Our institute studies help at home for people who can't fetch and pour a drink themselves. We need a mobile service robot with a seven-axis arm and a four-finger hand, so that test persons can use it in our furnished flat this year.

1. One robot a year. Parts and making should stay under EUR 250,000, engineering aside.
2. It holds 6.2 kg in the hand, 0.6 m beyond its own front edge, at heights from 0.75 to 1.2 m.
3. It picks up a full 1.5 kg bottle and keeps hold of it while pouring.
4. It must feel a person pushing its forearm or hand.
5. With the arm folded it passes doors 700 mm wide and 2.0 m high, and fits a lift that takes 950 mm of length.
6. It shifts sideways along a worktop without turning, drives at 1.2 m/s in the corridor and crosses 10 mm sills.
7. It stays upright on floors that slope by 3°, with the load held out to any side.
8. Mass at most 170 kg, for our van's tail lift.
9. Two hours of work between charges. No supply above 60 V DC, since our own staff will open it.
10. A stop button within reach from either side. On a stop the arm must not sink and the hand must not drop what it holds.
11. Its cameras stand at least 1.4 m above the floor, and look down on table and hand.
12. We supply a 15-inch touch screen with VESA 100 holes. A person behind the robot uses it.
13. The arm ends in a flange to ISO 9409-1-50-4-M6, which our other tools fit. The hand comes off in ten minutes, without rewiring.

---

**What the load asks of the arm**

1. Load case. The front edge lies 244 mm ahead of the arm's foot, so the load hangs 0.6 + 0.244 = 0.844 m from the shoulder axis: 6.2 × 9.81 × 0.844 = 51 N m. The arm's own weight adds about 78 N m when level (an estimate, to be tested). The shoulder must hold 129 N m for as long as it takes.

2. Axes in the order vertical, pitch, crossed pitch, elbow, roll, pitch, roll. The spans are 220, 220 and 290 mm, then 149 mm to the flange. The alternative for axis 3 is a roll in the upper arm. With the arm upright it would lie in line with axis 1 and add no new movement; a crossed pitch still moves the arm sideways there.

3. Two joint sizes serve seven axes, which saves drawings and set-ups under the cost aim. Axes 1 to 4 are 112 mm across, axes 5 to 7 are 84 mm. The small joint can't serve the elbow: 59 N m against 32.

| Axis | Must hold, N m | Gives, lasting / peak |
|---|---|---|
| 1 | 129 × sin 3° = 7 on the slope | 140 / 200 |
| 2 | 129; about 140 fully stretched | 140 / 200 |
| 3, 4 | about 95, 59 stretched | 140 / 200 |
| 5, 6 | 60.8 N × 0.299 m + 7 = 25 | 32 / 54 |
| 7 | 60.8 N × 0.06 m = 4, plus the hand | 32 / 54 |

**Joints that feel, hold and let cables through**

4. Each joint has a frameless motor and a strain wave gear round a hollow shaft. A planetary gear would bring play to the fingertips. The large motor gives 0.085 N m/A × 15 A × 160 × 0.7 = 143 N m; the gear's 140 is the limit. At 187°/s the motor turns at about 5,000 rpm and its back EMF is 44 V, so full speed is for light loads. Standard catalogue gear cups are heavier than special ones, but they carry the torque and suit the price.

5. A four-spoked torque sensor sits between gear and output. A cross roller bearing carries the bending past it, so the gauges read torque. Reading motor current instead would hide a light push behind gear friction.

6. Spring brakes sit on the motor shafts: 1.2 × 160 = 192 N m at a large joint, above the 140 it may have to hold.

7. Pitch joints sit between two cheeks, one driven, the other on a support bearing. That bearing floats in its cap, so that the output bearing alone places the fork. Joints 2 and 3 are clamped between lips. Four 5 mm cross dowels take the peak: 200 / 0.072 / 2 = 1.4 kN each, or 71 MPa.

8. Housings, sensors and forks are 7075 aluminium. Link 2 is a carbon tube, 110 × 2 mm, with the boards of joints 2 and 3 inside. The boards of joints 4 to 7 ride in a box behind the elbow.

**A hand that comes off**

9. All drives sit in the hand. Tendons from motors in the forearm would have to be parted at every tool change. The hand docks on an adapter with its own connector and four M3 screws from the side.

10. Four identical fingers have three drives each, and a thirteenth swings thumb and ring finger. Two drives meet in a bevel differential: together they bend the finger (3.4 N m lasting), against each other they spread it. A 6.2 kg load hooked over three fingers, 75 mm from their base, asks 60.8 / 3 × 0.075 = 1.5 N m of each.

11. Crossed steel ropes make the end joint follow the middle one. The price is tip force: a stretched finger presses with 2.4 / 0.12 = 20 N at peak and 14 N lasting.

**A base that moves sideways and doesn't tip**

12. Four steered, driven wheels of 160 mm. Two driven wheels with castors can't move sideways. Roller wheels can, but their small rollers meet a sill badly and shake a full glass. Climbing 10 mm takes 343 N × 0.0387 m = 13 N m at an evenly loaded wheel; the hub motor peaks at 40. Steering has 3 N m × 3 = 9 N m.

13. The wheels stand 480 × 350 mm apart, as far out as they can swivel inside the skirts. Six lead batteries (39 kg) lie on the floor tray, 50 mm behind the middle, against the arm in front. Lithium would be lighter, but here weight low down is useful and lead is cheap.

14. Ramps and quick stop are held to 1.2 m/s² with the arm folded over the deck, and to 0.5 m/s² with it out. The hub brakes give 4 × 4 / 0.08 = 200 N, or 1.3 m/s² on about 150 kg with the load. The loaded arm, stretched sideways, lifts the wheels at an estimated 1.55 m/s².

**Power that stops the arm and keeps the grip**

15. Four batteries give 48 V for the drives, the hand and, through a 12 V converter, the computers, screen and radio. Two give 24 V for the rest. A stop opens the arm's stop loop and brakes the wheels at once; the contactor drops 1.5 s later. The converters of hand and computers are fed ahead of that contactor, each through its own fuse, so the fingers stand still but stay powered. A buffer between the hand's converter and the arm feeds them when the robot is switched off.

16. The harness runs through the hollow shafts to the elbow: DC pair, AC, stop line, two fibres and two hand wires. Acetal bushes with round mouths guard it. Each joint's own cable is soldered and potted at its brake, and plugs in only at the boards.

**Making one of it**

17. A moulded shell needs tools that one robot can't repay, so the cabinet is laser-cut sheet on posts.

- Panels, tray, rim, shelf: 5052 sheet, laser-cut, bent where needed; flat patterns keep their cost low.
- Chassis, frame, top plate, deck: 6061 plate, laser-cut, then drilled.
- Posts: one 6063 section, sawn.
- Joint housings: bearing and gear seats bored in one chucking; those of the pitch joints are milled outside. Shafts and flanges: turned.
- Forks and brackets: milled from block, both cheeks bored in one pass.
- Arm covers: printed ABS, painted. Finger shells: printed resin.
- Bought: motors, gears, brakes, bearings, encoders, finger drives, hub motors, batteries, scanner, pan-tilt unit, cameras, computers.

**Order of assembly and service**

1. Build motors, then joints, on the bench.
2. Fit posts, scanner and batteries to the tray; wheel modules and electrics to the chassis plate; join them.
3. Add upper frame, top plate, walls, deck and mast.
4. Bolt joint 1 through the deck to the top plate, then build the arm outward, threading the harness. Each fork goes over its joint a good 2 mm aside and slides onto its spigot.
5. On the way, plug the boards into the open tube of link 2, before joint 3 closes it.
6. Build the hand on the bench and dock it.

Service: batteries slide to the side and lift out over the tray's 30 mm lip, once a skirt, its belt and one strap leg are off. Joint 3 lifts off with its fitting and bares link 2's boards.

**Check against the brief**

1. Cost: not costed, so the EUR 250,000 aren't shown to be kept; parts and making have to be priced before release. Two joint sizes, catalogue gears, lead batteries, sheet panels and printed covers serve it.
2. Load: reach and heights are met. The shoulder axis lies 0.925 m up, the farthest point 0.89 m from it, and the arm stretches 1.03 m. The torque isn't shown yet: 129 of 140 N m leaves 8 %, and 78 of the 129 are an estimate. The arm's own moment has to be worked out from weighed parts; if the sum passes 140, the links must get lighter or joint 2 needs a larger gear and, as its motor lasts only to 143, a stronger motor. Fully stretched, axis 2 has no lasting reserve. The fingers carry 6.2 kg only hooked or resting on them, not pinched. To be tested.
3. Pouring: to be tested. With 14 N at a stretched fingertip, the fingers must close round the bottle.
4. Feeling a push: all seven joints measure torque; the lightest push felt is to be tested.
5. Doors and lift: met, at 545 mm wide, 1,716 mm high with the head level and 857 mm long, with the arm folded back over the deck.
6. Driving: sideways met; 1.2 m/s by calculation, at the hub motors' rated speed and so without reserve. Sills to be tested. There is no suspension, so an uneven floor can unload a wheel. If one spins or lifts at the sill, two wheel modules need a rocker, which isn't in the model yet.
7. Tipping: estimated at 9° with the arm stretched sideways; to be tested. There are no anti-tip feet. With the arm out, the controller keeps to 0.3 m/s, because a stop at 1.2 m/s² on a 3° slope, which adds 0.5 m/s², can lift two wheels for a moment. So the controller sets the wheel drivers' ramps and quick stop to 0.5 m/s² before the arm leaves the deck, which makes 1.0 of 1.55 with the slope, and back to 1.2 only once it is folded. From 0.3 m/s the robot then stands after 0.6 s, before the contactor drops. The hub brakes, which close at once if the supply fails, push with no more than their 200 N on any slope: that makes 1.3 of 1.55, to be tested with brakes at the top of their tolerance.
8. Mass: 140 kg by estimate, to be weighed.
9. Supply: 48 V, and about 58 V while the four batteries charge; met as long as the charger is set to that. Two hours: met by calculation; both strings are to be tested. Computers, screen and radio take 120 W, or 133 W with their converter's losses. On the 24 V string (528 Wh) they would bring the load to 200 W: 400 Wh, against some 350 Wh that lead gives in two hours. So they run from the 48 V side, and leave the 24 V string 67 W, or 134 Wh. The four batteries give some 700 Wh in two hours. Drives and hand take 150 W on average, by estimate; with the 133 W that makes 283 W, or 566 Wh.
10. Stop: buttons on opposite corners of the deck, met. Brakes hold the arm and the hand stays fed; to be proved by test. Fed by its converter alone, the hand would let go as soon as the key switch or the breaker is opened. So a buffer of 2 Ah stands on the chassis plate, with a switch of its own in the left wall. With 6.2 kg hooked over three fingers, the six drives at their base take 1.5 / 4.8 × 1 A = 0.31 A each, and the three further out at most 1 A each: 4.9 A in all. That leaves about 20 minutes to take the load; after that the fingers do let go. The finger boards also hold on when their bus falls silent. This too is to be proved by test.
11. Cameras: met; the lowest lens stays above 1.5 m at full downward tilt.
12. Screen: on the rear wall by its VESA 100 holes, leaning 27°. Its middle is only about 0.6 m above the floor, which is low for a standing person. So its use stays open: the institute has to tell us whether users stand or sit. If they stand, the screen must move higher, on a new holder.
13. Flange: not met for the other tools, as the docking adapter stays on it when the hand comes off. Another tool must dock on that adapter, or the adapter's four M6 screws and the wires in its socket have to come out first. They need a plate that docks like the hand and repeats the flange in front, at some loss of reach. Taking the hand off: four screws and a self-mating connector, to be timed. With the robot switched off and the hand empty, the buffer's switch in the left wall goes off first, as the buffer otherwise keeps the connector at 24 V.

**To do next**

The model below doesn't have the plate for check 13 yet.

1. Price check 1, settle check 12 with the institute, weigh the arm for check 2 and the robot for check 8, test checks 2, 3, 4, 6, 7, 9 and 10, and time the hand's removal for check 13; release waits for all of them.
2. Draw that plate, before handover. Its thickness, its screws and the reach that the tools lose have to be worked out.

design.py (build123d, millimetres) builds the pieces and their assembly, and ends with product, the parts list, where each made piece names the folder of its shop programs. Its other words: bodies: what moves as one, the first standing still; joins: how the copies of a body hold; joints: a tree, each at 0 in the pose drawn; loops: pins that close a linkage; couples: gears, screws, belts and cables; rolls: how it runs on the floor; cables: drawn only; order: each copy with the way it comes from, and how far; show: about six seconds of the product at work; along: threaded on before the wire is fixed; yearly: how many are made in a year; spec: the ratings, loads, sizes and flows of such a product; drives: what moves each axis; tools: tool points with their payload; tolerances: datums, sizes and fits that matter, by piece. Part 1 of 7:

FILE: design.py
"""Service robot: a platform on four steered wheels, a seven-axis light-weight arm, a four-finger hand and a stereo head on a mast.

The front is -x. Each link's frame has z along the link; a joint's own frame has z along its axis, out of the output side.
"""
import math
from collections import defaultdict
from functools import cache
from types import SimpleNamespace

from build123d import *


# ---------------------------------------------------------------- general sizes
FIT = 0.04  # comes off a spigot
SEAT = 0.02  # comes off the bore for a fixed ball bearing (N7), and goes onto that for a floating one (G7)
GRIP = 0.01  # goes onto the journal for a ball bearing, k6
ROTOR_CLEARANCE = "C4"  # of the rotors' bearings: the front one is pressed on both rings
LAYER = 0.2  # of the printed covers
BOND = 0.06  # play of a bonded seat
LEAD = 0.5  # lead-in chamfer
EDGE = 0.3  # edge of a bearing or a small part, and the break of a panel's cut edges
SLOT_PLAY, SLOT_ROOM = 0.02, 1  # of a dowel in a slot: across it, and along it
PITCH = {1.6: 0.35, 2: 0.4, 2.5: 0.45, 3: 0.5, 4: 0.7, 5: 0.8, 6: 1, 8: 1.25}
CLEAR = {1.6: 1.8, 2: 2.4, 2.5: 2.9, 3: 3.4, 4: 4.5, 5: 5.5, 6: 6.6, 8: 9}
CAP_HEAD = {1.6: 3, 2: 3.8, 2.5: 4.5, 3: 5.5, 4: 7, 5: 8.5, 6: 10, 8: 13}
WASHER_T = 0.8
CLINCH = {4: (5.4, 7.9), 5: (6.4, 8.7)}  # self-clinching nuts: hole, body
KEY = {1.6: 1.5, 2: 1.5, 2.5: 2, 3: 2.5, 4: 3, 5: 4, 6: 5, 8: 6}
BALL_BEARINGS = {"6800": (10, 19, 5), "6803": (17, 26, 5), "6805": (25, 37, 7), "6806": (30, 42, 7), "6808": (40, 52, 7), "6005": (25, 47, 12)}

# ---------------------------------------------------------------- cabinet
LENGTH, WIDTH, CORNER = 660, 530, 40
SHEET, THICK_SHEET, HOUSING_SHEET = 1.52, 3.04, 2.28
FLOOR_Z, SKIRT_Z, BELT_Z, WAIST_Z, TOP_Z = 35, 45, 243, 318, 758  # tray, lower panels, belt, chassis plate's top, top plate's top
CHASSIS_T, FRAME_T, TOP_T, DECK_T = 9.53, 6.35, 12.7, 4.76
LEAN = 10  # of the rear wall
SEAM = 0.3
WING, WING_T, POST_WALL, POST_RIB, POST_SCREW, POST_EDGE = 20, 4, 3, 14, 20, 0.5  # corner profile
TRAY_Z, TRAY_LIP, TRAY_BEND = FLOOR_Z + THICK_SHEET, 26, 4
CHASSIS_Z = WAIST_Z - CHASSIS_T
SKIRT_SCREWS = {"side": 168, "end": 130}  # either side of the middle
SKIRT_SCREW_Z, BELT_ROWS, BACKING_Z = (56, 140, 235), (260, 298), (226, 306)
BELT_RIVETS, RIVET_PITCH = {"side": 6, "end": 4}, 92
WALL_SCREW_Z, REAR_SCREW_Z = (360, 540, 720), (360, 620, 720)
SKIRT_PLATE = (0, 125, 330, 100)
DECK_X, DECK_W, DECK_CUT = (-326, 226), 468, 22
RIM_H, RIM_ANGLE, RIM_L, RIM_BEND, RIM_FRAME = 41, 50, 50, 2, 26
RIM_BLOCKS_X, RIM_BLOCKS_Y, RIM_BLOCK_W, DECK_SCREW_IN, RIM_SCREW_AT = (-215, 115), 150, 19.05, 12, 20
CORNER_SCREWS_IN = (30, 66)  # two screws at each corner of the deck, from its end
RIM_Z = TOP_Z + RIM_H
DECK_Z = RIM_Z + SHEET + DECK_T
ARM_AT, MAST_AT, SPEAKER_AT, STOP_BUTTONS = (-200, -90), (184, 85), (58, 60), ((180, -180), (-220, 160))
FOOT_TRIM, FOOT_TRIM_CIRCLE = 186, 168  # the bright ring round the arm's foot
GRILLE_D, GRILLE_PITCH, GRILLE_HOLE, SPEAKER_CIRCLE, PANEL_NUT = 104, 11, 6, 124, (28, 6)
FRAME_SCREWS = [(x, side * 240) for x in (-150, 150) for side in (-1, 1)] + [(side * 302, 0) for side in (-1, 1)]

# Fittings in the left wall: x, z, width, height, corner radius
METER_PLATE, SOCKET_PLATE = (48, 688, 260, 92), (-185, 505, 170, 210)
METERS = [(24, 698, 60, 38, 2), (118, 698, 60, 38, 2)]
KEY_SWITCH, SWITCH_STRIP = (-46, 700, 28, 28, 14), (46, 660, 224, 14, 2)
ROUND_SOCKET, MAINS_INLET = (-222, 555, 26, 26, 13), (-222, 440, 32, 46, 3)
DATA_SOCKETS = [(-186, 548, 16, 64, 3), (-186, 453, 16, 64, 3)]
CHARGE_INLET, PILOT_LAMP, HAND_SWITCH = (-169, 362, 62, 62, 31), (-100, 724, 18, 18, 9), (170, 480, 24, 24, 12)
BEZEL = 2  # by which a fitting overlaps its hole
KEYS = {"Switch strip": (12, 18, 13, 6), "Charge inlet": (1, 0, 8, 30), "Hand switch": (1, 0, 6, 11)}  # rockers, and the grip of the inlet's cap: count, pitch, width, height

# Screen
SCREEN, SCREEN_TOP, SCREEN_LEAN, SCREEN_GLASS = (380, 285, 24), (263, 727), 27, (330, 246)  # top of its back: x, z
VESA = 100
WEDGE_W, WEDGE_FROM, WEDGE_BEND, WEDGE_FOOT, WEDGE_SCREWS = 340, 50, 2.5, 22, (30, 110)
WEDGE_HOLE = (10, 184, 28)  # in the left cheek: diameter, below the screen's top, behind its back
POD, POD_AT, POD_SPEAKER = (70, 120, 54), 255, (26, 84)  # width, length, depth; its middle below the screen's top

# Mast and head
MAST_D, MAST_WALL, MAST_TOP, COLLAR = 44.45, 3.175, 1336, (46, 76)
TIE, TIE_BULGE, TIE_Z, TIE_TURN = (4.8, 1.2), (24, 8.5), 998, -24  # width and thickness; middle and radius of its loop over the cables
MAST_FOOT = (84, 6, 58, 66, 70)  # flange, its thickness, socket, height, bolt circle
HEAD_TURN, HEAD_PLATE, HEAD_PLATE_T, PLUG_CIRCLE = 35, (-100, 52, 76, 44), 12.7, 24  # from, to, wide end, narrow end
HEAD_AT, HEAD_POSE = -62, (-68, -27)  # on the plate; pan and tilt
PAN_BASE, PAN_BODY, TILT_Z, TILT_TOP, PAN_SCREWS, CAMERA_SCREW_Y = (76, 42), (56, 66, 46), 72, 44, 29, 60
CAMERA, CAMERA_T, CAMERA_CORNER, LENS_IN = 175, 50, 52, 26
ANTENNA_ARM = (12.7, 18, 30, 92, 46)  # thickness, depth, foot, reach, upright
ANTENNA_ARM_AT, ANTENNA_RISE, ANTENNA_L, ANTENNA_DROP = 22, 18, 195, 56

# Wheel modules and electrics
WHEEL_AT = [(i * 240, j * 175) for i in (-1, 1) for j in (-1, 1)]  # as far out as they can swivel inside the skirts
WHEEL_D, WHEEL_W, WHEEL_WELL, HUB_D, HUB_RIM, AXLE_CIRCLE = 160, 50, 148, 120, 130, 30
FORK_INSIDE, LEG_T, LEG_W, CROWN_Z, CROWN_T, CROWN_SCREW_X = 64, 12, 56, 228, 16, 18
SPINDLE_FLANGE, SPINDLE_CIRCLE, SPINDLE_BORE, PULLEY_BORE, PULLEY_FLAT = (62, 8), 46, 14, 24, 11
STEER_BEARING_Z, STEER_D, STEER_SPIGOT, STEER_FLANGE, STEER_CIRCLE = (256, 300), 58, 54, (88, 9), 73
PULLEY_Z, PULLEY_D, PINION_D, BELT_W, BELT_T, STEER_CENTRES = (322, 338), 75.3, 24.3, 12, 2, 94  # HTD 5M, 48 and 16 teeth
STEER_MOTOR, STEER_MOTOR_CIRCLE, BELT_SET = (52, 118), 40, 1  # the motor shifts so far each way to tension the belt
PULLEY_SET, PULLEY_SET_TURN, PINION_SET, PINION_BORE, PINION_FLAT = (5, 16), 120, (4, 4), 12, 5  # set screws: thread, length; the second stands so far from the flat
SCALE_CIRCLE = 38  # of the screws that hold the encoder's scale on the pulley
CIRCLIP = {24: (22.9, 1.3, 1.2, 29), 12: (11.5, 1.1, 1, 15)}  # DIN 471: groove, its width, thickness, outside
SLIP_Z, SLIP_D, SLIP_FLANGE, SLIP_SCREWS, SLIP_ARM = 346, 30, 50, 20, 50
STEER_SCALE, STEER_READER, STEER_READER_GAP = (66, 3), (26, 42, 24), 0.7  # absolute encoder on the spindle: its disc; its head from, to, width
BATTERY, BATTERIES, STRAP_W, BATTERY_RAIL, TERMINAL_IN = (181, 76, 167), 6, 70, (12.7, 440), 18
BATTERY_X, STRAP_LIP = 50, 22  # the batteries lie behind the middle, against the arm's weight
POST_H, FUSE_AT, FUSE_H = 6, 22, 10
STRAP_PAD, RAIL_PAD, LEG_PAD = (6, 4), (6, 4), (10, 7)  # foam, free and squeezed: the bay takes blocks from 179 x 75 to 183 x 77.5
LEG_FOOT, LEG_SCREW_AT = 15.5, 11  # of a strap's leg; its screws outside its inner face
FUSED = {"Drive fuse": 0, "Logic fuse": 4}  # the first battery of each string
SCANNER, SCANNER_X, SCANNER_SCREWS = (156, 155, 185), -366, (50, 55)
SHELF, SHELF_Z, PILLARS, PILLAR_D = (400, 400), 520, (112, 186), 19.05
SHELF_SLOT = (-44, 140, 30)
RAILS_AT, RAIL_L = [(-78, -70), (-170, 0)], 190
DRIVERS_AT = [(58, y) for y in (-126, -42, 42, 126)]
CONVERTER_AT, HAND_CONVERTER_AT = (-88, 108), (168, 0)
BUFFER, BUFFER_AT = (62, 78, 66), (165, -104)  # four by five upright cells, with their electronics on top
INVERTER_AT, RADIO_AT, COMPUTERS_AT = (-120, 110), (-120, -90), [(80, -92), (80, 92)]
DRIVER, CONVERTER, INVERTER, RADIO, COMPUTER = (96, 70, 34), (70, 120, 45), (100, 110, 60), (80, 120, 30), (190, 160, 75)
FUSES, FUSES_AT, LOGIC_FUSES_AT = (80, 36, 30), (-48, -195), (-125, -6)
BAR, BARS_AT = (72, 22, 24), {"chassis": (54, -195), "shelf": (-125, 33)}  # negative bars
CHASSIS_PORTS, FOOT_CARDS_AT = [(-18, y) for y in (-84, 0, 84)], (-72, -90)

# ---------------------------------------------------------------- arm
ARM_POSE = (34, -3, 0, -98, 56, -38, 126)  # axes 1 to 7, from the stretched arm
ARM_RANGE = (170, 90, 90, 120, 170, 110, 170)  # each way
# The controller keeps these ranges by the absolute encoders
ARM_SPEED = 187
SHOULDER_Z = 120  # deck to axis 2
SPAN = 220  # axis 2 to 3, and 3 to 4
FOREARM = 290  # axis 4 to 6

ROLLER_W = 8  # cross roller bearings RA8008 and RA5008
RING_T = 3.5  # the ring that clamps them
NECK_Z = RING_T + 1  # back of an output flange's plate
PILOT = 2  # length of a short spigot
CAP_T = 7  # rear cap of a pitch joint
SUPPORT_FLOAT = 0.5  # end room of the support bearing in that cap
END_RING = 10  # full wall at a housing's rear end, for the screws
BRAKE_FLANGE = 2
WAVE_T = 0.5  # room of the wave spring behind a rotor's rear bearing
RING_GAP = 0.2  # under a bearing ring, so that it clamps the bearing
CIRCLE_START = 22.5  # first hole of a circle of eight
SENSOR_FRONT, SPOKE_STEP = 3.5, 0.5  # the torque sensor reaches through the output bearing; the gauges lie in the step
BOSS_PILOT, BOSS_STAND, BOSS_FIT = 1, 2.5, 0.01  # the flexspline's boss: depth of its H6 recess, height over the diaphragm, play
SCALE_AT, READ_AT, SEAL_AT = (10, 12), (13, 16), 17  # encoder scale, encoder head and output seal, behind the housing's front face
TUBE_SEAL_W, CORD, GASKET_T = 3, 1, 0.5  # the seal on the cable tube, the carrier's O-ring, the gasket behind the spokes
CHEEK_GAP = PILOT + 0.5  # between rear cap and free cheek: room to slide a fork along the axis onto the output flange's spigot
JOINT_TERMINAL = (22, 8, 4)
BUSH_D, BUSH_FLANGE, BUSH_L, BUSH_MOUTH, BUSH_GRIP = 17, 2, 5, 1.5, 0.09  # in each end of a cable tube: flange, shank, radius of its mouth, interference


def joint_sizes(**given):
    """The sizes of one size of joint. Those that end in _at are depths behind the housing's front face."""
    s = SimpleNamespace(**given)
    s.journal, s.ball_d, s.ball_w = BALL_BEARINGS[s.ball]
    s.track, s.seal_d, s.seal_w = s.seal
    s.carrier_at = SEAL_AT + s.seal_w
    s.boss_at = s.sensor_at - BOSS_PILOT
    s.web_at = s.boss_at + s.gear_l
    s.spline_at = s.web_at - s.spline_t
    s.motor_at = s.web_at + s.web_t
    s.ball_at = s.web_at + 2
    s.stator_at = s.ball_at + s.ball_w + 2
    s.rotor_at = s.stator_at + 2
    s.shield_at = s.stator_at + s.stator_l + 2
    s.brake_at = s.shield_at + s.shield_t
    s.tail_at = s.shield_at + s.ball_w + 1
    s.end_at = s.tail_at + 10
    s.tube_at = s.end_at - BUSH_FLANGE
    s.inside = s.face + s.length + CAP_T + CHEEK_GAP  # between the cheeks of a bracket
    s.middle = s.inside / 2 - s.face  # depth of the link's centre plane
    s.pad = s.d / 2 + 2
    s.dowel = s.screw + 1
    return s


# Axes 1 to 4 and axes 5 to 7
LARGE = joint_sizes(
    name="Large", d=112, length=110, wall=2.5, ring_circle=103, rear_bore=97, pad_w=72, window=22,
    roller=(80, 96), shoulder=91, face=11, flange_d=106, flange_bore=62, link_circle=96, screw=4, cheek_bore=85, cheek_t=8,
    sensor_at=5, sensor_circle=73, rim_bore=62, hub_d=44, spoke_w=7, window_r=3.3, cup_room=66, seal=(70, 78, 5), lead_r=43,
    boss_d=40, boss_t=5.5, hub_circle=31, hub_screw=5, hub_screws=8, hub_pin=4,
    gear="high torque, size 25, 160:1", ratio=160, rated=140, peak=200, gear_l=34, spline_d=85, spline_circle=75, spline_t=10, gear_screws=(12, 0), cup_d=62, web_t=4, nose_d=61,
    motor_d=82, stator_d=68, stator_l=26, rotor_d=42, rotor_bore=30, rotor_l=21, shield_t=4, ball="6805", waves=5, stub_d=22, stub_flat=10, shaft_bore=17,
    brake_d=62, tube=(16, 0.5), bush_bore=13.4, support="6808", phase_d=1.8, gear_screw_l=20, flange_screw_l=10, brake_screw_l=12, hub_screw_l=12, cheek_screw_l=10)
SMALL = joint_sizes(
    name="Small", d=84, length=91, wall=2.5, ring_circle=75, rear_bore=69, pad_w=60, window=14,
    roller=(50, 66), shoulder=63, face=10, flange_d=80, flange_bore=35, link_circle=72, screw=3, cheek_bore=62, cheek_t=12,
    sensor_at=6, sensor_circle=44, rim_bore=38, hub_d=29, spoke_w=4, window_r=2.1, cup_room=45, seal=(50, 58, 4), lead_r=30.6,
    boss_d=27, boss_t=4, hub_circle=19.5, hub_screw=4, hub_screws=6, hub_pin=3,
    gear="size 17, 100:1", ratio=100, rated=32, peak=54, gear_l=26.5, spline_d=60, spline_circle=54, spline_t=6.5, gear_screws=(8, CIRCLE_START), cup_d=43, web_t=3, nose_d=42,
    motor_d=60, stator_d=48, stator_l=17, rotor_d=29, rotor_bore=20, rotor_l=14, shield_t=3, ball="6803", waves=3, stub_d=16, stub_flat=7.5, shaft_bore=13,
    brake_d=46, tube=(12, 0.5), bush_bore=9.8, support="6806", phase_d=1.2, gear_screw_l=16, flange_screw_l=8, brake_screw_l=10, hub_screw_l=10, cheek_screw_l=12)
ROLL_LENGTH = 79  # housing of axes 5 and 7
TOOL_FACE, TOOL_D, TOOL_CIRCLE, TOOL_PILOT, TOOL_PIN = 18, 63, 50, 31.5, 6  # ISO 9409-1-50-4-M6
FOOT_D, FOOT_T, FOOT_CIRCLE, FOOT_CAP_T = 150, 8, 132, 2.5
SADDLE_T, LIP_T, LIP_H, LIP_L, LIP_PITCH = 8, 7, 11, 56, 19
LIP_SCREW_Z = 5  # above the saddle's floor
LIP_SCREWS, LIP_PINS, LIP_PIN = (-1, 0, 1), (-0.5, 0.5), (5, 16)  # places along a lip, in pitches; the cross dowels' diameter and length
WEB_T, WEB_HOLE, WEB_CIRCLE, CHEEK_ROOT = 8, 78, 96, 5  # the web of a ring-cheek bracket
BRACKET_TOP = LARGE.pad + WEB_T
TUBE_D, TUBE_WALL, TUBE_LAP, FITTING_T = 110, 2, 12, 4  # carbon link
TUBE_FROM, TUBE_TO = BRACKET_TOP + FITTING_T, SPAN - LARGE.pad - FITTING_T
TUBE_PORT = (22, 94)  # cable hole: diameter, height above axis 2
COLLAR_BORE, COLLAR_SCREWS, COLLAR_SCREW_AT = 100, 8, 6.5  # the upper fitting comes out of its collar; the screws lie so far below the tube's end
ELBOW_WEB = 7
ELBOW_REACH = SPAN - BRACKET_TOP - ELBOW_WEB
GROOVE_W, GROOVE_H, PRONG_GROOVE_H = 12, 5.5, 9.6  # harness grooves
ADAPTER_T = 8
ELBOW_PAD_HOLES, BOX_PAD_HOLES, WRIST_PAD_HOLES = (28, 42), (28, 22), (25, 39)  # across and along the axis
PAD_PIN, PAD_PIN_IN, SADDLE_PIN = (4, 10, 5.5), 13, (28, 27)  # dowels in a pad: diameter, length, depth; inward of the screws; on a saddle's floor
ADAPTER_PIN_DEPTH = PAD_PIN[1] - PAD_PIN[2] + 1
TUBE_PIN = (4, 8, 5)  # two dowels clock the carbon link on its lower fitting: diameter, length, height
FORK_BASE, FORK_NECK, FORK_ROOT = 11, 40, 96
FORK_BORE, FORK_RIB, FORK_POCKET = SMALL.cheek_bore, 2.5, (45, 14)  # the prongs' pockets run from so far off the axis to so far under the base
FORK_FOOT = LARGE.pad + ADAPTER_T + ROLL_LENGTH + SMALL.face  # axis 4 to the output of axis 5
FORK_REACH = FOREARM - FORK_FOOT - FORK_BASE
PRONG_SLOT = 32  # the harness comes through the driven prong; the slot ends short of its root
PRONG_SLOT_Z = FORK_REACH - CHEEK_ROOT - 1 - PRONG_SLOT / 2
WRIST = SMALL.pad + ADAPTER_T + ROLL_LENGTH + TOOL_FACE  # axis 6 to the tool flange
SUPPORT_T = 3
COVER_WALL, COVER_H, COVER_SCREW_X = 2, 20, 46
SHOULDER_COVER_TOP, UPPER_COVER_TOP = 112, 84
ELBOW_CAP = (140, 84, 46, 58)  # wide end, narrow end, below and above the axis
ELBOW_CAP_SCREW, DUCT_SCREWS, DUCT_H = (48, 37), (48, (58, 134)), 14
TYPE_PLATE, TYPE_PLATE_AT = (88, 46), 75
BOX_W, BOX_D, BOX_END, BOX_PLATE_T = 110, 104, 142, 6
WRIST_CAP = (90, 44, 45, 58, 12)  # width, nose width, behind and ahead of the axis, height
WRIST_CAP_SCREW_X, WRIST_CAP_SCREW_Z = 12, 4.6
SHOE = (54, 56, 7)  # cable cover at the root of a prong: width, length, height
HARNESS_LIFT = 7.5  # the harness runs so far off a cheek or the back of a brake
HARNESS_TIES = {"Harness tie": (11.6, 5.8, 1.5, HARNESS_LIFT), "Shoulder tie": (11.6, 10.6, 3.5, HARNESS_LIFT), "Forearm tie": (9.2, 9.2, 4.5, HARNESS_LIFT),
                "Prong tie": (9.2, 8, 3.5, PRONG_GROOVE_H / 2)}  # the eye's width, height and corner, and its middle above the foot
TIE_BAND, TIE_FOOT = (2.5, 0.8), 7  # width and thickness; length
BRAKE_TIE_X, FOREARM_TIE_Y, FOOT_TIE_X = 17.5, -21, 38  # off a joint's axis
SHOULDER_TIE_Z, ELBOW_TIE_Z, PRONG_TIE_Z = 52, 112, 56  # along a cheek

# Boards
BOARD_T, CARD, CARD_HOLES, CARD_FIRST, CARD_GAP = 1.6, (65, 45), (58, 38), 6, 12
CARD_PLUGS = {"converter": -5.4, "5 V": -20, "pitch": 7.5}  # along a card's long edge
PLUGS = {"DC": (-20, 0), "motor": (19, 0), "brake": (21, 19), "stop": (12, 19), "sensors": (-13, -19), "bus": (6, -19),
         "fibre in": (20, -8), "fibre out": (20, 7), "AC in": (-23, 5), "AC out": (-23, -5)}
LANE, PLUG_LANE = 41, 50  # from a card's middle to the leads that run along its stack: those of upright plugs, and of plugs that stand 10 out of its edge
AMPLIFIER, AMPLIFIER_T, GAUGE, GRID = (33, 15.2), 1, (3.6, 3.2, 0.1), (1.2, 0.8, 0.05)

# ---------------------------------------------------------------- hand; x points out of the palm, y to the thumb's side
FINGER_LINKS = (75, 40, 40)
FINGER_PITCH = 52
FINGER_POSE = {"index": (32, 0, 38), "middle": (35, 0, 50), "ring": (23, 0, 22), "thumb": (0, 0, 66)}  # flexion, spread, middle joint
FLEXION, SPREAD, CURL, PALM_SWING = (-55, 75), (-37, 37), (-20, 105), (-28, 0)
THUMB_AXIS, THUMB_SEAT, THUMB_LEAN = (8, 12), (27, 43), 60  # its seat from its axis: x, z
PROXIMAL_SHELL, MIDDLE_SHELL, TIP_D = (26, 30), (21, 26), 25
ADAPTER_D, ADAPTER_H, ADAPTER_CIRCLE = 76, 16, 56
DOCK, DOCK_BORE, DOCK_PIN = (64, 9.5), 26, (5, 10)  # the flange adapter inside the coupling, the bore for the hand's plug, its dowel
GRASP = (60, 0, 150)  # the middle of what the hand holds
PALM_X, PALM_WALL_Y, PALM_T, KNUCKLE_Z, KNUCKLE_T, KNUCKLE_X = (-32, 48), 41, 6, 94, 10, (-32, 22)
PAD = (22, 148, 34)
# The insides of the hand
SET_W, SET_PLATE, SET_GEAR, SET_MOTOR, SET_CENTRES, SET_LUGS = 22, 4, (20, 14), (18, 22), 27, (36, 8.5)
SET_SHOULDER, SET_TIP, SET_SHAFT, SET_PINS = 14.5, 19, 6, (1.5, 2, 4.5)  # two drive pins: diameter, length, radius
BASE_W, BASE_Z, BASE_SCREWS = 48, (-43, -16), ((7, -8), (-7, 8))
AXLE, END_AXLE, CROSS_PIN, RUN = 3, 5, 2, 0.05
MODULE, TEETH, PRESSURE_ANGLE, BEVEL_FACE, BACKLASH = 0.7, 24, 20, 3.5, 0.06
BEVEL_HUB, BEVEL_BACK, BEVEL_FRONT, BEVEL_SCREW = 9.6, 9.5, 5.2, 3.5
FINGER_GAUGE, FINGER_AMPLIFIER, FINGER_AMPLIFIER_Z = (2, 3, 0.1), (12, 11, 2.6), 29
YOKE_T, YOKE_R, YOKE_Z, YOKE_SCREW_X = 3, 6, (18, 22), 5
PROXIMAL_Y, PROXIMAL_STEP, PROXIMAL_END, SIDE_PLATE = (-9, 13), 30, 60, 3
MIDDLE_Y, MIDDLE_R, TONGUE_Y, WIRE_PULLEY = (-8.8, 1.5, 6), 7, (-4.8, 1.3), (14, 6.3, 10)
ROPE, ROPE_GROOVE, ROPE_Y = 0.7, (0.8, 0.9), {"opening": 7.25, "closing": 9.05}  # stainless, 7 x 49, breaks at 370 N; its groove's width and depth
ROPE_SLEEVE, ROPE_NOTCH, ROPE_ANCHOR, PULLEY_PIN_R = (1.7, 3), 5.4, 225, 4  # a swaged end; radius of its notch's floor, and that notch's angle on the fixed pulley
ROPE_STUD, ROPE_STUD_Z, ROPE_STUD_Y, ROPE_SLOT = 2.3, (25, 33, 41), 11.4, (2.4, 67)  # its square; thread from, square from and to; the slot's width and end
LEAD_GROOVE, LEAD_Y = (2, 1.1), 3  # for the fingertip's lead, in the back of the proximal link
TIP_SENSOR, TIP_SEAT, TIP_SCREW_Y = (20, 16), (11, 14), 7.5
PALM_SCREWS = {"foot": (-24, 40), "head": (-27, -17)}
FINGER_BOARD, FINGER_BOARD_HOLES, FINGER_BOARDS_AT = (38, 46), ((-15, -19), (15, 19)), ((-12, 52), (28, 52))
LEVER, LEVER_Z, LEVER_HUB, ROD_PIN = 16, (87.5, 93.5), 16, 4
PIVOT_ROLLER, PIVOT_D, PIVOT_SHOULDER, PIVOT_GAP = (20, 31, 5), 24, 27, 0.2  # cross roller bearing CRBT205A; flange and lever's hub; bore over the outer ring; under the finger
PIVOT_SCREW_X, PIVOT_PIN_Y, PIVOT_SINK = 6, 6, 3.7
THUMB_BEARING, THUMB_SHOULDER, THUMB_BOSS = "6800", 16, (16, 44, 70)  # bore over its outer ring; the carrier's boss: width, from, to
PAD_SCREW_Y = 26
TIP_LEAD_BOW = 0.13  # mm by which the fingertip's lead lifts off a joint for each degree that is left of its curl
PALM_Z = ADAPTER_H + PALM_T
CARDAN_Z = KNUCKLE_Z + KNUCKLE_T - BASE_Z[0]
PALM_PORT, PALM_WINDOWS = (2, -10), [(33, 15, 20, 36), (-22, -14, 18, 22), (29, -26, 28, 16)]

# Cable holes and the thickness of their walls
GROMMETS = {"Chassis grommet": (30, CHASSIS_T), "Top grommet": (20, TOP_T), "Deck grommet": (16, DECK_T), "Wall grommet": (40, SHEET),
            "Screen grommet": (36, HOUSING_SHEET), "Speaker grommet": (8, HOUSING_SHEET), "Palm grommet": (18, PALM_T)}


# ================================================================ features
X, Y, Z = Vector(1, 0, 0), Vector(0, 1, 0), Vector(0, 0, 1)
FLIP = Rot(180, 0, 0)
ON = (Align.CENTER, Align.CENTER, Align.MIN)
CUT = Mode.SUBTRACT
BOTH = (-1, 1)


def face_at(origin, normal, x_dir=None):
    """A place whose z points along normal."""
    normal = Vector(normal)
    return Plane(origin, x_dir or (Y if abs(normal.X) > 0.5 else X), normal).location


def circle(d, count, z=0, start=CIRCLE_START, down=False):
    """Places on a bolt circle."""
    return [Rot(0, 0, start + k * 360 / count) * Pos(d / 2, 0, z) * (FLIP if down else Pos()) for k in range(count)]


def corners(x, y, z=0, down=False):
    """Four places about the origin."""
    return [Pos(i * x, j * y, z) * (FLIP if down else Pos()) for i in BOTH for j in BOTH]


def moved(frame, places, sink=0):
    """Places seen from another frame, sunk along their own axis."""
    return [frame * place * Pos(0, 0, -sink) for place in places]


def outline(points, plane=Plane.XY, radius=0):
    """A closed sketch through points; a third number rounds that corner."""
    with BuildSketch(plane) as sketch:
        Polygon(*[point[:2] for point in points], align=None)
        for point in points:
            if r := point[2] if len(point) > 2 else radius:
                fillet(sketch.vertices().sort_by_distance((*point[:2], 0))[0], r)
    return sketch.sketch


def half_section(points):
    """The sketch of a turned shape, from (diameter, z); a third number chamfers that corner."""
    flat, path = [Vector(point[0] / 2, point[1]) for point in points], []
    for k, (here, point) in enumerate(zip(flat, points)):
        sides = flat[k - 1], flat[(k + 1) % len(flat)]
        path += [here + (side - here).normalized() * point[2] for side in sides] if len(point) > 2 else [here]
    return outline([(p.X, p.Y) for p in path], Plane.XZ)


@cache
def turned(*points):
    with BuildPart() as part:
        revolve(half_section(points), Axis.Z)
    return part.part


def ring(outside, bore, z0, z1, edge=EDGE):
    return turned((bore, z0, edge), (outside, z0, edge), (outside, z1, edge), (bore, z1, edge))


def drilled(d, depth):
    return turned((0, 0), (d, 0), (d, -depth), (0, -depth))


def led_in(d, depth):
    return turned((0, 0), (d + 2 * LEAD, 0), (d, -LEAD), (d, -depth), (0, -depth))


def blind(d, depth):
    return turned((0, 0), (d, 0), (d, -depth), (0, -depth - 0.3 * d))


def tapped(m, depth):
    """A blind thread, with the tap drill's run-out under it."""
    core, floor = round(m - PITCH[m], 1 if m > 3 else 2), depth + 2 * PITCH[m]
    return turned((0, 0), (m, 0), (m, -depth), (core, -depth), (core, -floor), (0, -floor - 0.3 * core))


def counterbored(m, depth, sink=None):
    seat, sink = CAP_HEAD[m] + 0.5, sink or m + 0.5
    return turned((0, 0), (seat, 0), (seat, -sink), (CLEAR[m], -sink), (CLEAR[m], -depth), (0, -depth))


def countersunk(m, depth):
    return turned((0, 0), (2.24 * m, 0), (CLEAR[m], (CLEAR[m] - 2.24 * m) / 2), (CLEAR[m], -depth), (0, -depth))


def dowel_slot(d, depth):
    """Lies along x, toward the pilot or the other dowel: it sets the turn and leaves their distance free."""
    with BuildPart() as part:
        with BuildSketch():
            SlotOverall(d + SLOT_ROOM, d + SLOT_PLAY)
        extrude(amount=-depth)
    return part.part


def holes(places, shape):
    """Cuts a hole of that shape at each place."""
    with Locations(*places):
        add(shape, mode=CUT)


def block(x, y, z, mode=Mode.ADD):
    """A box between the given pairs of coordinates."""
    with Locations((sum(x) / 2, sum(y) / 2, sum(z) / 2)):
        Box(abs(x[1] - x[0]), abs(y[1] - y[0]), abs(z[1] - z[0]), mode=mode)


def about(size):
    return -size / 2, size / 2


def flat_bore(d, flat, z0, z1):
    """The room for a shaft with a flat."""
    with BuildPart() as part:
        with Locations((0, 0, z0)):
            Cylinder(d / 2, z1 - z0, align=ON)
        block((flat, d), about(d), (z0, z1), CUT)
    return part.part


def across_y(y):
    """The plane at y in which a sketch has x and z; it extrudes toward -y."""
    return Plane.XZ.offset(-y)


# ================================================================ standard parts
@cache
def make_screw(standard, m, length):
    tip = [(m, -length, 0.12 * m), (0, -length)]
    head, top, key = {
        "ISO4762": ([(CAP_HEAD[m], m, 0.1 * m), (CAP_HEAD[m], 0), (m, 0)], m, KEY[m]),
        "ISO7380": ([(0.8 * m, 0.55 * m), (1.45 * m, 0.38 * m), (1.9 * m, 0.08 * m), (1.9 * m, 0), (m, 0)], 0.55 * m, 0.62 * m),
        "ISO10642": ([(2.24 * m, 0), (m, -0.62 * m)], 0, 0.62 * m),
        "ISO4026": ([(m, 0)], 0, 0.5 * m)}[standard]
    with BuildPart() as part:
        revolve(half_section([(0, top), *head, *tip]), Axis.Z)
        with BuildSketch(Plane.XY.offset(top)):
            RegularPolygon(key / 2, 6, major_radius=False)
        extrude(amount=-0.4 * m, mode=CUT)
    return part.part


@cache
def make_dowel(d, length):
    with BuildPart() as part:
        revolve(half_section([(0, 0), (d, 0, EDGE), (d, length, EDGE), (0, length)]), Axis.Z)
    return part.part


PULL_THREAD = {4: 2.5, 5: 3}


@cache
def make_pull_dowel(d, length):
    """DIN 7979 D: a screw in its outer end draws it."""
    with BuildPart() as part:
        add(make_dowel(d, length))
        holes([Pos(0, 0, length)], blind(PULL_THREAD[d], 6))
    return part.part


@cache
def make_shaft_seal(shaft, outside, width):
    """Its lip points to -z."""
    heel = outside - 2
    with BuildPart() as part:
        revolve(half_section([(shaft + 0.6, 0), (outside, 0), (outside, -width, EDGE), (heel, -width), (heel, -1), (shaft + 2, -1), (shaft + 2, 0.4 - width), (shaft, 0.4 - width), (shaft, 1 - width)]), Axis.Z)
    return part.part


@cache
def make_o_ring(bore):
    with BuildPart() as part:
        Torus((bore + CORD) / 2, CORD / 2)
    return part.part


@cache
def make_panel_nut():
    with BuildPart() as part:
        with BuildSketch():
            RegularPolygon(PANEL_NUT[0] / 2, 6, major_radius=False)
            Circle(11, mode=CUT)
        extrude(amount=PANEL_NUT[1])
    return part.part


@cache
def make_bearing_ring(number, inner):
    bore, outside, width = BALL_BEARINGS[number]
    race = bore + 0.32 * (outside - bore)
    with BuildPart() as part:
        if inner:
            add(ring(race, bore, 0, width))
            add(ring(race + 2, bore, width / 2 - 1, width / 2 + 1))
        else:
            add(ring(outside, race + 0.4, 0, width))
            add(ring(race + 2.4, bore, width / 2 - 1 - RUN, width / 2 + 1 + RUN), mode=CUT)
    return part.part


@cache
def make_clinch_nut(m):
    shank, body = CLINCH[m]
    with BuildPart() as part:
        revolve(half_section([(m, -0.9), (shank, -0.9), (shank, 0), (body, 0), (body, 2), (m, 2)]), Axis.Z)
    return part.part


@cache
def make_washer():
    """ISO 7089, M4."""
    with BuildPart() as part:
        revolve(half_section([(4.3, 0), (9, 0), (9, WASHER_T), (4.3, WASHER_T)]), Axis.Z)
    return part.part


@cache
def make_standoff(length):
    """A hexagon spacer M3, with a stud below and a thread above."""
    with BuildPart() as part:
        with BuildSketch():
            RegularPolygon(2.5, 6, major_radius=False)
        extrude(amount=length)
        add(drilled(3, 6))
        holes([Pos(0, 0, length)], drilled(3, 5))
    return part.part


@cache
def make_tapping_screw(d, length):
    with BuildPart() as part:
        revolve(half_section([(0, 0.7 * d), (1.9 * d, 0.7 * d, 0.3 * d), (1.9 * d, 0), (d, 0), (d, d - length), (0.3 * d, -length), (0, -length)]), Axis.Z)
    return part.part


# ================================================================ the pieces of an arm joint but for the housings
def housing_section(s, length, outside):
    """One seat for bearing and seal carrier, then gear seat and web, with the wall relieved between them."""
    relief, spline_seat = s.d - 2 * s.wall, s.web_at - 2
    return half_section([
        *outside, (s.rear_bore, -length, LEAD), (s.rear_bore, END_RING - length), (relief, END_RING - length), (relief, -s.motor_at),
        (s.nose_d, -s.motor_at, LEAD), (s.nose_d, -s.web_at), (s.spline_d, -s.web_at), (s.spline_d, -spline_seat), (relief, -spline_seat),
        (relief, -s.carrier_at - 2), (s.shoulder, -s.carrier_at - 2), (s.shoulder, -s.carrier_at), (s.roller[1], -s.carrier_at), (s.roller[1], 0, LEAD)])


def gear_circle(s, z):
    count, start = s.gear_screws
    return circle(s.spline_circle, count, z, start)


def lead_hole(s):
    """Where the encoder's lead passes the web; sealant closes it against the gear's grease."""
    return Rot(0, 0, 45) * Pos(s.spline_d / 2 + 2.5, 0, -s.motor_at) * FLIP


def housing_holes(s, length):
    holes(circle(s.ring_circle, 8), tapped(3, 7.5))
    holes(circle(s.ring_circle, 8, -length, down=True), tapped(3, 7))
    holes(gear_circle(s, -s.web_at), drilled(CLEAR[s.screw], s.web_t))
    holes([lead_hole(s)], drilled(3, s.web_t + 2))


def pad_holes(s, pattern, side=1):
    return [face_at((side * s.pad, i * pattern[0], j * pattern[1] - s.middle), side * X) for i in BOTH for j in BOTH]


def adapter_pins(pattern):
    return [(side * pattern[0], side * (pattern[1] - PAD_PIN_IN)) for side in BOTH]


def pad_pins(s, points):
    """The dowel holes of a pad, as places and shape."""
    return [face_at((s.pad, across, along - s.middle), X) for across, along in points], blind(PAD_PIN[0], PAD_PIN[2] + 1)


def lip_holes(steps):
    """The screws or the cross dowels of a saddle, in the frame of the housing that it carries."""
    return [face_at((LARGE.pad - LIP_SCREW_Z, side * LARGE.pad_w / 2, k * LIP_PITCH - LARGE.middle), side * Y) for side in BOTH for k in steps]


def pitch_housing(s, sides, fixings):
    """A barrel with a pad for its link on one or both sides, and a cable window in each pad."""
    with BuildPart() as part:
        with BuildSketch():
            Circle(s.d / 2)
            for side in sides:
                with Locations((side * s.pad / 2, 0)):
                    Rectangle(s.pad, s.pad_w)
            fillet([v for v in vertices() if abs(v.X) < s.pad - 1 and abs(abs(v.Y) - s.pad_w / 2) < 0.01], 10)
        extrude(amount=-s.length)
        revolve(housing_section(s, s.length, [(2 * s.d, 0), (2 * s.d, -s.length)]), Axis.Z, mode=Mode.INTERSECT)
        housing_holes(s, s.length)
        window = s.motor_at + 1, s.length - END_RING - 1
        for side in sides:
            with BuildSketch(Plane((side * s.pad, 0, -sum(window) / 2), Z, side * X)):
                SlotOverall(window[1] - window[0], s.window)
            extrude(amount=-8, mode=CUT)
        for places, shape in fixings:
            holes(places, shape)
    return part.part


@cache
def make_shoulder_housing():
    return pitch_housing(LARGE, [1], [(lip_holes(LIP_SCREWS), tapped(5, 10)), (lip_holes(LIP_PINS), blind(LIP_PIN[0], LIP_PIN[1] - LIP_T + 1)),
                                      pad_pins(LARGE, [(-SADDLE_PIN[0], SADDLE_PIN[1])])])


@cache
def make_elbow_housing():
    return pitch_housing(LARGE, BOTH, [(pad_holes(LARGE, ELBOW_PAD_HOLES), tapped(5, 8.5)), (pad_holes(LARGE, BOX_PAD_HOLES, -1), tapped(4, 6.5)),
                                       pad_pins(LARGE, adapter_pins(ELBOW_PAD_HOLES))])


@cache
def make_wrist_housing():
    return pitch_housing(SMALL, [1], [(pad_holes(SMALL, WRIST_PAD_HOLES), tapped(4, 6.5)), pad_pins(SMALL, adapter_pins(WRIST_PAD_HOLES))])


FOOT_FRONT = SHOULDER_Z - LARGE.pad - SADDLE_T - LARGE.face  # front of joint 1 above the deck


@cache
def make_foot_housing():
    s, top = LARGE, FOOT_T - FOOT_FRONT
    outside = [(s.d, 0, LEAD), (s.d, top), (FOOT_D, top, 2), (FOOT_D, -FOOT_FRONT, LEAD), (s.d, -FOOT_FRONT), (s.d, -s.length, LEAD)]
    with BuildPart() as part:
        revolve(housing_section(s, s.length, outside), Axis.Z)
        housing_holes(s, s.length)
        holes(circle(FOOT_CIRCLE, 8, top), drilled(CLEAR[6], FOOT_T))
    return part.part


@cache
def make_roll_housing():
    with BuildPart() as part:
        revolve(housing_section(SMALL, ROLL_LENGTH, [(SMALL.d, 0, LEAD), (SMALL.d, -ROLL_LENGTH, LEAD)]), Axis.Z)
        housing_holes(SMALL, ROLL_LENGTH)
    return part.part


def motor_port(s):
    """Where the leads of windings and Hall sensors leave the motor housing."""
    return face_at((0, s.motor_d / 2, 6 - s.shield_at), Y)


def motor_housing(s):
    """Goes against the web with flange sealant; its front bearing has contact seals."""
    nose, lip, floor = s.web_at + 1, s.ball_d - 3, s.stator_at - 1
    waist, front, back = s.stator_d + 4, s.motor_at + 3 * s.screw + 1, s.shield_at - 10
    with BuildPart() as part:
        revolve(half_section([
            (lip, -nose), (s.nose_d - FIT, -nose, LEAD), (s.nose_d - FIT, -s.motor_at), (s.motor_d, -s.motor_at, LEAD),
            (s.motor_d, -front), (waist, -front), (waist, -back), (s.motor_d, -back), (s.motor_d, -s.shield_at, LEAD),
            (s.stator_d, -s.shield_at, EDGE), (s.stator_d, -s.stator_at), (s.stator_d - 4, -s.stator_at), (s.stator_d - 4, -floor),
            (s.ball_d - SEAT, -floor, LEAD), (s.ball_d - SEAT, -s.ball_at), (lip, -s.ball_at)]), Axis.Z)
        holes(gear_circle(s, -s.motor_at), tapped(s.screw, 2 * s.screw + 1))
        holes(circle(s.spline_circle, 4, -s.shield_at, 45, down=True), tapped(3, 7))
        holes([motor_port(s)], drilled(6, (s.motor_d - s.stator_d) / 2 + 1))
    return part.part


def wave_spring(s):
    """Drawn flat at its fitted height."""
    with BuildPart() as part:
        add(ring(s.ball_d - 0.4, s.ball_d - 4, 1 - s.tail_at, 1 - s.tail_at + WAVE_T, 0.05))
    return part.part


def motor_shield(s):
    """The rear bearing slides in it, against a wave spring."""
    boss, lip, spigot = s.ball_d + 6, s.ball_d - 3, s.shield_at - 1.5
    with BuildPart() as part:
        revolve(half_section([
            (s.ball_d + SEAT, -spigot, LEAD), (s.stator_d - FIT, -spigot, EDGE), (s.stator_d - FIT, -s.shield_at), (s.motor_d, -s.shield_at, EDGE), (s.motor_d, -s.brake_at, EDGE),
            (boss - FIT, -s.brake_at), (boss - FIT, -s.tail_at, LEAD), (lip, -s.tail_at), (lip, 1 - s.tail_at), (s.ball_d + SEAT, 1 - s.tail_at)]), Axis.Z)
        holes(circle(s.spline_circle, 4, -s.shield_at, 45), drilled(CLEAR[3], s.shield_t))
    return part.part


def rotor_shaft(s):
    """Hollow, with a flat at each end: for the wave generator and for the brake disc."""
    collar, stop, seat = s.journal + 2.5, s.rotor_bore + 4, s.rotor_bore - BOND
    nose, cam_back, ball_back, rotor_back = s.spline_at + 0.2, s.web_at - 1, s.ball_at + s.ball_w, s.rotor_at + s.rotor_l
    stub, journal = s.stub_d - FIT, s.journal + GRIP
    with BuildPart() as part:
        revolve(half_section([
            (s.shaft_bore, -nose), (stub, -nose, EDGE), (stub, -cam_back), (journal, -cam_back, EDGE), (journal, -ball_back), (collar, -ball_back),
            (collar, 1.5 - s.rotor_at), (stop, 1.5 - s.rotor_at), (stop, -s.rotor_at), (seat, -s.rotor_at), (seat, -rotor_back), (collar, -rotor_back),
            (collar, WAVE_T - s.shield_at), (journal, WAVE_T - s.shield_at), (journal, -s.tail_at, EDGE), (stub, -s.tail_at), (stub, 1 - s.tube_at, EDGE), (s.shaft_bore, 1 - s.tube_at)]), Axis.Z)
        for span in (-nose, -cam_back), (-s.tail_at, -s.end_at):
            block((s.stub_flat - FIT, s.stub_d), about(s.stub_d), span, CUT)
    return part.part


def pin_pair(d, z):
    """Two dowels across a bolt circle."""
    return circle(d, 2, z, 90)


def hub_pins(s, z):
    return circle(s.hub_circle, s.hub_screws // 2, z, CIRCLE_START + 180 / s.hub_screws)


def gauge_places(s):
    """One shear gauge on each spoke: the shear is the same all along it, and at mid-span no bending disturbs it."""
    return circle((s.hub_d + s.rim_bore) / 2, 4, SENSOR_FRONT - SPOKE_STEP, 0)


def torque_sensor(s):
    """Four gauged spokes between the hub that centres the flexspline and the rim that clamps the output bearing; its skirt runs in the output seal."""
    front, seat, rim, bore, end = SENSOR_FRONT, s.roller[0], s.roller[0] + 5, s.tube[0] + BOND, s.carrier_at + EDGE
    skirt = [(seat - BOND, -SCALE_AT[1]), (s.track - BOND, -SCALE_AT[1])] * (s.track < seat)
    with BuildPart() as part:
        revolve(half_section([
            (bore, front, EDGE), (seat, front, LEAD), (seat, -ROLLER_W), (rim, -ROLLER_W), (rim, -SCALE_AT[0]), (seat - BOND, -SCALE_AT[0]), *skirt,
            (s.track - BOND, -end, 0.8), (s.cup_room, -end, EDGE), (s.cup_room, -s.sensor_at), (s.boss_d, -s.sensor_at, EDGE), (s.boss_d, -s.boss_at), (bore, -s.boss_at, EDGE)]), Axis.Z)
        with BuildSketch(Plane.XY.offset(front)):
            Circle(s.rim_bore / 2)
            Circle(s.hub_d / 2, mode=CUT)
        extrude(amount=-SPOKE_STEP, mode=CUT)
        with BuildSketch(Plane.XY.offset(front)):
            Circle(s.rim_bore / 2)
            Circle(s.hub_d / 2, mode=CUT)
            Rectangle(s.d, s.spoke_w, mode=CUT)
            Rectangle(s.spoke_w, s.d, mode=CUT)
            fillet(vertices(), s.window_r)
        extrude(amount=-front - s.sensor_at, mode=CUT)
        holes(circle(s.sensor_circle, 8, front), tapped(s.screw, s.flange_screw_l - 3 + 1.8 * PITCH[s.screw]))
        holes(pin_pair(s.sensor_circle, front), blind(s.screw, s.screw + 3))
        holes(circle(s.hub_circle, s.hub_screws, front), drilled(s.hub_screw, front + s.boss_at))
        holes(hub_pins(s, front), drilled(s.hub_pin, front + s.boss_at))
    return part.part


def window_gasket(s):
    """Glued behind the spokes, to hub and rim; keeps the grease from gauges and harness."""
    with BuildPart() as part:
        add(ring(s.cup_room - 0.4, s.boss_d + 0.2, -s.sensor_at - GASKET_T, -s.sensor_at, 0.05))
    return part.part


def o_ring_at(s):
    return SEAL_AT + 1


def seal_carrier(s):
    """Lies under the output bearing, with the encoder head on its dry side and the output seal toward the gear."""
    outside, groove, at = s.roller[1] - FIT, s.roller[1] - 1.5 * CORD, o_ring_at(s)
    with BuildPart() as part:
        revolve(half_section([
            (s.shoulder, -ROLLER_W, EDGE), (outside, -ROLLER_W), (outside, 0.75 * CORD - at), (groove, 0.75 * CORD - at), (groove, -0.75 * CORD - at), (outside, -0.75 * CORD - at),
            (outside, -s.carrier_at, LEAD), (s.seal_d, -s.carrier_at, EDGE), (s.seal_d, -SEAL_AT), (s.track + 2, -SEAL_AT), (s.track + 2, -READ_AT[1]), (s.shoulder, -READ_AT[1])]), Axis.Z)
        holes([Rot(0, 0, 45) * Pos(s.lead_r, 0, -s.carrier_at) * FLIP], drilled(1.5, s.carrier_at - READ_AT[1]))  # for the head's lead, closed with sealant
    return part.part


FLANGE_BACK = SENSOR_FRONT + 0.2  # stays clear of the torque sensor, so that the screws clamp the bearing; two dowels take the torque


def flange_back(s):
    return [(s.roller[0] + 5, NECK_Z), (s.roller[0] + 5, 0), (s.roller[0] + FIT, 0, LEAD), (s.roller[0] + FIT, FLANGE_BACK), (s.flange_bore, FLANGE_BACK, EDGE)]


def output_flange(s):
    """Its spigot centres the link that it drives."""
    spigot, top = s.cheek_bore - FIT, s.face + PILOT
    with BuildPart() as part:
        revolve(half_section([(s.flange_bore, top, LEAD), (spigot, top, LEAD), (spigot, s.face), (s.flange_d, s.face, LEAD), (s.flange_d, NECK_Z, EDGE), *flange_back(s)]), Axis.Z)
        holes(circle(s.sensor_circle, 8, top), counterbored(s.screw, top - FLANGE_BACK, PILOT + s.screw + 0.5))
        holes(pin_pair(s.sensor_circle, top), drilled(s.screw, top - FLANGE_BACK))
        holes(circle(s.link_circle, 8, s.face), drilled(s.screw, s.face - NECK_Z))
        holes(pin_pair(s.link_circle, s.face), drilled(s.dowel, s.face - NECK_Z))
    return part.part

@cache
def make_tool_flange():
    """ISO 9409-1-50-4-M6."""
    s, sink = SMALL, TOOL_FACE - SMALL.face + SMALL.screw + 0.5
    with BuildPart() as part:
        revolve(half_section([(s.flange_bore, s.face), (TOOL_PILOT, s.face), (TOOL_PILOT, TOOL_FACE, LEAD), (TOOL_D, TOOL_FACE, LEAD), (TOOL_D, NECK_Z, EDGE), *flange_back(s)]), Axis.Z)
        holes(circle(s.sensor_circle, 8, TOOL_FACE), counterbored(s.screw, TOOL_FACE - FLANGE_BACK, sink))
        holes(pin_pair(s.sensor_circle, TOOL_FACE), drilled(s.screw, TOOL_FACE - FLANGE_BACK))
        holes(circle(TOOL_CIRCLE, 4, TOOL_FACE, 45), tapped(6, 8.5))
        holes([Pos(TOOL_CIRCLE / 2, 0, TOOL_FACE)], blind(TOOL_PIN, 8))
    return part.part


def bearing_ring(s):
    with BuildPart() as part:
        revolve(half_section([(s.shoulder, 0, EDGE), (s.roller[1], 0), (s.roller[1], RING_GAP), (s.d, RING_GAP, EDGE), (s.d, RING_T, EDGE), (s.shoulder, RING_T, EDGE)]), Axis.Z)
        holes(circle(s.ring_circle, 8, RING_T), countersunk(3, RING_T))
    return part.part


def rear_cap(s):
    """Closes a pitch joint; z = 0 lies on the housing. The support bearing slides into its greased seat and floats there, so that the output bearing alone places the fork."""
    seat, spigot, top = BALL_BEARINGS[s.support][1], s.rear_bore - FIT, SUPPORT_FLOAT + 1
    with BuildPart() as part:
        revolve(half_section([
            (seat - 3, top), (spigot, top, EDGE), (spigot, 0), (s.d, 0, EDGE), (s.d, -3.5, EDGE), (seat + 6, -3.5), (seat + 6, -CAP_T, LEAD),
            (seat + SEAT, -CAP_T, LEAD), (seat + SEAT, SUPPORT_FLOAT), (seat - 3, SUPPORT_FLOAT)]), Axis.Z)
        holes(circle(s.ring_circle, 8, -3.5, down=True), countersunk(3, 3.5))
    return part.part


def support_flange(s):
    """Carries the support bearing through the free cheek into the rear cap; z = 0 lies on the cheek."""
    hub, spigot, plate = BALL_BEARINGS[s.support][0] + GRIP, s.cheek_bore - FIT, s.link_circle + 8
    shoulder, floor = s.cheek_t + CHEEK_GAP, s.cheek_t - 2.5
    with BuildPart() as part:
        revolve(half_section([
            (spigot - 5, SUPPORT_T, EDGE), (plate, SUPPORT_T, LEAD), (plate, 0, EDGE), (spigot, 0), (spigot, -s.cheek_t, LEAD), (hub + 3, -s.cheek_t), (hub + 3, -shoulder),
            (hub, -shoulder), (hub, -shoulder - CAP_T, LEAD), (hub - 5, -shoulder - CAP_T, EDGE), (hub - 5, -floor, EDGE), (spigot - 5, -floor)]), Axis.Z)
        holes(circle(s.link_circle, 4, SUPPORT_T), drilled(CLEAR[s.screw], SUPPORT_T))
    return part.part


def cable_tube(s):
    """Keeps the harness off the rotor shaft, and runs in the wave generator's seal; bonded on a centring mandrel. Its rear end tapers, to lead into the seal's lip."""
    d, bore = s.tube[0], s.tube[0] - 2 * s.tube[1]
    with BuildPart() as part:
        revolve(half_section([(bore, SENSOR_FRONT), (d, SENSOR_FRONT), (d, 1 - s.tube_at), (d - 2 * EDGE, -s.tube_at), (bore, -s.tube_at)]), Axis.Z)
    return part.part


def tube_bush(s):
    """In each end of a cable tube: the harness bends over its round mouth, and meets neither the tube's edge nor the amplifier's."""
    shank = s.tube[0] - 2 * s.tube[1] + BUSH_GRIP
    with BuildPart() as part:
        revolve(half_section([(s.bush_bore, -BUSH_L, 0.2), (shank, -BUSH_L, 0.2), (shank, 0), (BUSH_D, 0), (BUSH_D, BUSH_FLANGE), (s.bush_bore, BUSH_FLANGE)]), Axis.Z)
        fillet(edges().filter_by(GeomType.CIRCLE).group_by(Axis.Z)[-1].sort_by(SortBy.RADIUS)[0], BUSH_MOUTH)
    return part.part


def stator(s):
    """Laminations between two potted end windings; two Hall sensors lie in the slots."""
    front, back, bore = -s.stator_at, -s.stator_at - s.stator_l, s.rotor_d + 1
    with BuildPart() as part:
        revolve(half_section([(bore + 3, front), (s.stator_d - BOND, front, EDGE), (s.stator_d - BOND, back + 6), (s.stator_d - 5, back + 6), (s.stator_d - 5, back, 1),
                              (bore + 3, back), (bore, back + 1.5), (bore, front - 1.5)]), Axis.Z)
    return part.part


def rotor(s):
    with BuildPart() as part:
        add(ring(s.rotor_d, s.rotor_bore, -s.rotor_at - s.rotor_l, -s.rotor_at))
    return part.part


def circular_spline(s):
    with BuildPart() as part:
        add(ring(s.spline_d - FIT, s.cup_d + 0.4, -s.web_at, -s.spline_at))
        holes(gear_circle(s, -s.spline_at), drilled(CLEAR[s.screw], s.spline_t))
    return part.part


def flexspline(s):
    """Its boss is the pilot; the dowel holes lie between the screws."""
    front, back, bore, mouth, boss = -s.boss_at, -s.boss_at - s.boss_t, s.tube[0] + 0.4, 1 - s.web_at, s.boss_d - BOSS_FIT
    floor = front - BOSS_STAND
    with BuildPart() as part:
        revolve(half_section([(bore, front), (boss, front, EDGE), (boss, floor), (s.cup_d, floor, 0.5), (s.cup_d, mouth), (s.cup_d - 1.4, mouth),
                              (s.cup_d - 1.4, floor - 0.7), (boss, floor - 0.7), (boss, back), (bore, back)]), Axis.Z)
        holes(circle(s.hub_circle, s.hub_screws, front), drilled(CLEAR[s.hub_screw], s.boss_t))
        holes(hub_pins(s, front), drilled(s.hub_pin, s.boss_t))
    return part.part


def wave_generator(s):
    """The front of its hub seats a shaft seal."""
    front, back, cam = TUBE_SEAL_W - s.spline_at, 1 - s.web_at, s.cup_d - 1.7
    with BuildPart() as part:
        revolve(half_section([(s.stub_d, front, EDGE), (s.stub_d + 6, front), (s.stub_d + 6, -s.spline_at - 2), (cam - 12, -s.spline_at - 2), (cam - 12, -s.spline_at),
                              (cam, -s.spline_at, LEAD), (cam, back, LEAD), (0, back), (0, -s.spline_at), (s.stub_d, -s.spline_at)]), Axis.Z)
        add(flat_bore(s.stub_d, s.stub_flat, back, front), mode=CUT)
        add(ring(s.stub_d + 0.5, s.stub_d - 6, back - 1, back + EDGE, 0.1), mode=CUT)
    return part.part


def brake_body(s):
    """Coil, springs and armature in one case, round the friction disc."""
    front, boss, bore, room, disc = -s.brake_at, s.ball_d + 6, s.stub_d + 5, s.brake_d - 6, -s.tail_at - 2
    with BuildPart() as part:
        revolve(half_section([
            (boss, front, EDGE), (s.motor_d, front), (s.motor_d, front - BRAKE_FLANGE), (s.brake_d, front - BRAKE_FLANGE), (s.brake_d, -s.end_at, 1), (bore, -s.end_at),
            (bore, disc - 2.2), (room, disc - 2.2), (room, disc + 0.2), (bore, disc + 0.2), (bore, -s.tail_at - 0.5), (boss, -s.tail_at - 0.5)]), Axis.Z)
        holes(circle(s.spline_circle, 4, front, 45), drilled(CLEAR[3], BRAKE_FLANGE))
    return part.part


def brake_disc(s):
    front, back, hub, disc = -s.tail_at - 0.5, 1 - s.tube_at, s.stub_d + 4.6, -s.tail_at - 2
    with BuildPart() as part:
        revolve(half_section([(0, front), (hub, front), (hub, disc), (s.brake_d - 7, disc), (s.brake_d - 7, disc - 2), (hub, disc - 2), (hub, back), (0, back)]), Axis.Z)
        add(flat_bore(s.stub_d, s.stub_flat, back, front), mode=CUT)
    return part.part


def roller_ring(s, inner):
    race = sum(s.roller) / 2
    with BuildPart() as part:
        add(ring(race - 0.2, s.roller[0], -ROLLER_W, 0) if inner else ring(s.roller[1], race + 0.2, -ROLLER_W, 0))
    return part.part


def encoder_ring(s, scale):
    with BuildPart() as part:
        add(ring(s.shoulder - 2, s.roller[0], -SCALE_AT[1], -SCALE_AT[0]) if scale else ring(s.shoulder - BOND, s.track + 2, -READ_AT[1], -READ_AT[0]))
    return part.part


@cache
def make_large_motor_housing():
    return motor_housing(LARGE)


@cache
def make_large_motor_shield():
    return motor_shield(LARGE)


@cache
def make_large_rotor_shaft():
    return rotor_shaft(LARGE)


@cache
def make_large_torque_sensor():
    return torque_sensor(LARGE)


@cache
def make_large_seal_carrier():
    return seal_carrier(LARGE)


@cache
def make_large_window_gasket():
    return window_gasket(LARGE)


@cache
def make_large_output_flange():
    return output_flange(LARGE)


@cache
def make_large_bearing_ring():
    return bearing_ring(LARGE)


@cache
def make_large_rear_cap():
    return rear_cap(LARGE)


@cache
def make_large_support_flange():
    return support_flange(LARGE)


@cache
def make_large_cable_tube():
    return cable_tube(LARGE)


@cache
def make_large_tube_bush():
    return tube_bush(LARGE)


@cache
def make_large_wave_spring():
    return wave_spring(LARGE)


@cache
def make_large_stator():
    return stator(LARGE)


@cache
def make_large_rotor():
    return rotor(LARGE)


@cache
def make_large_circular_spline():
    return circular_spline(LARGE)


@cache
def make_large_flexspline():
    return flexspline(LARGE)


@cache
def make_large_wave_generator():
    return wave_generator(LARGE)


@cache
def make_large_brake():
    return brake_body(LARGE)
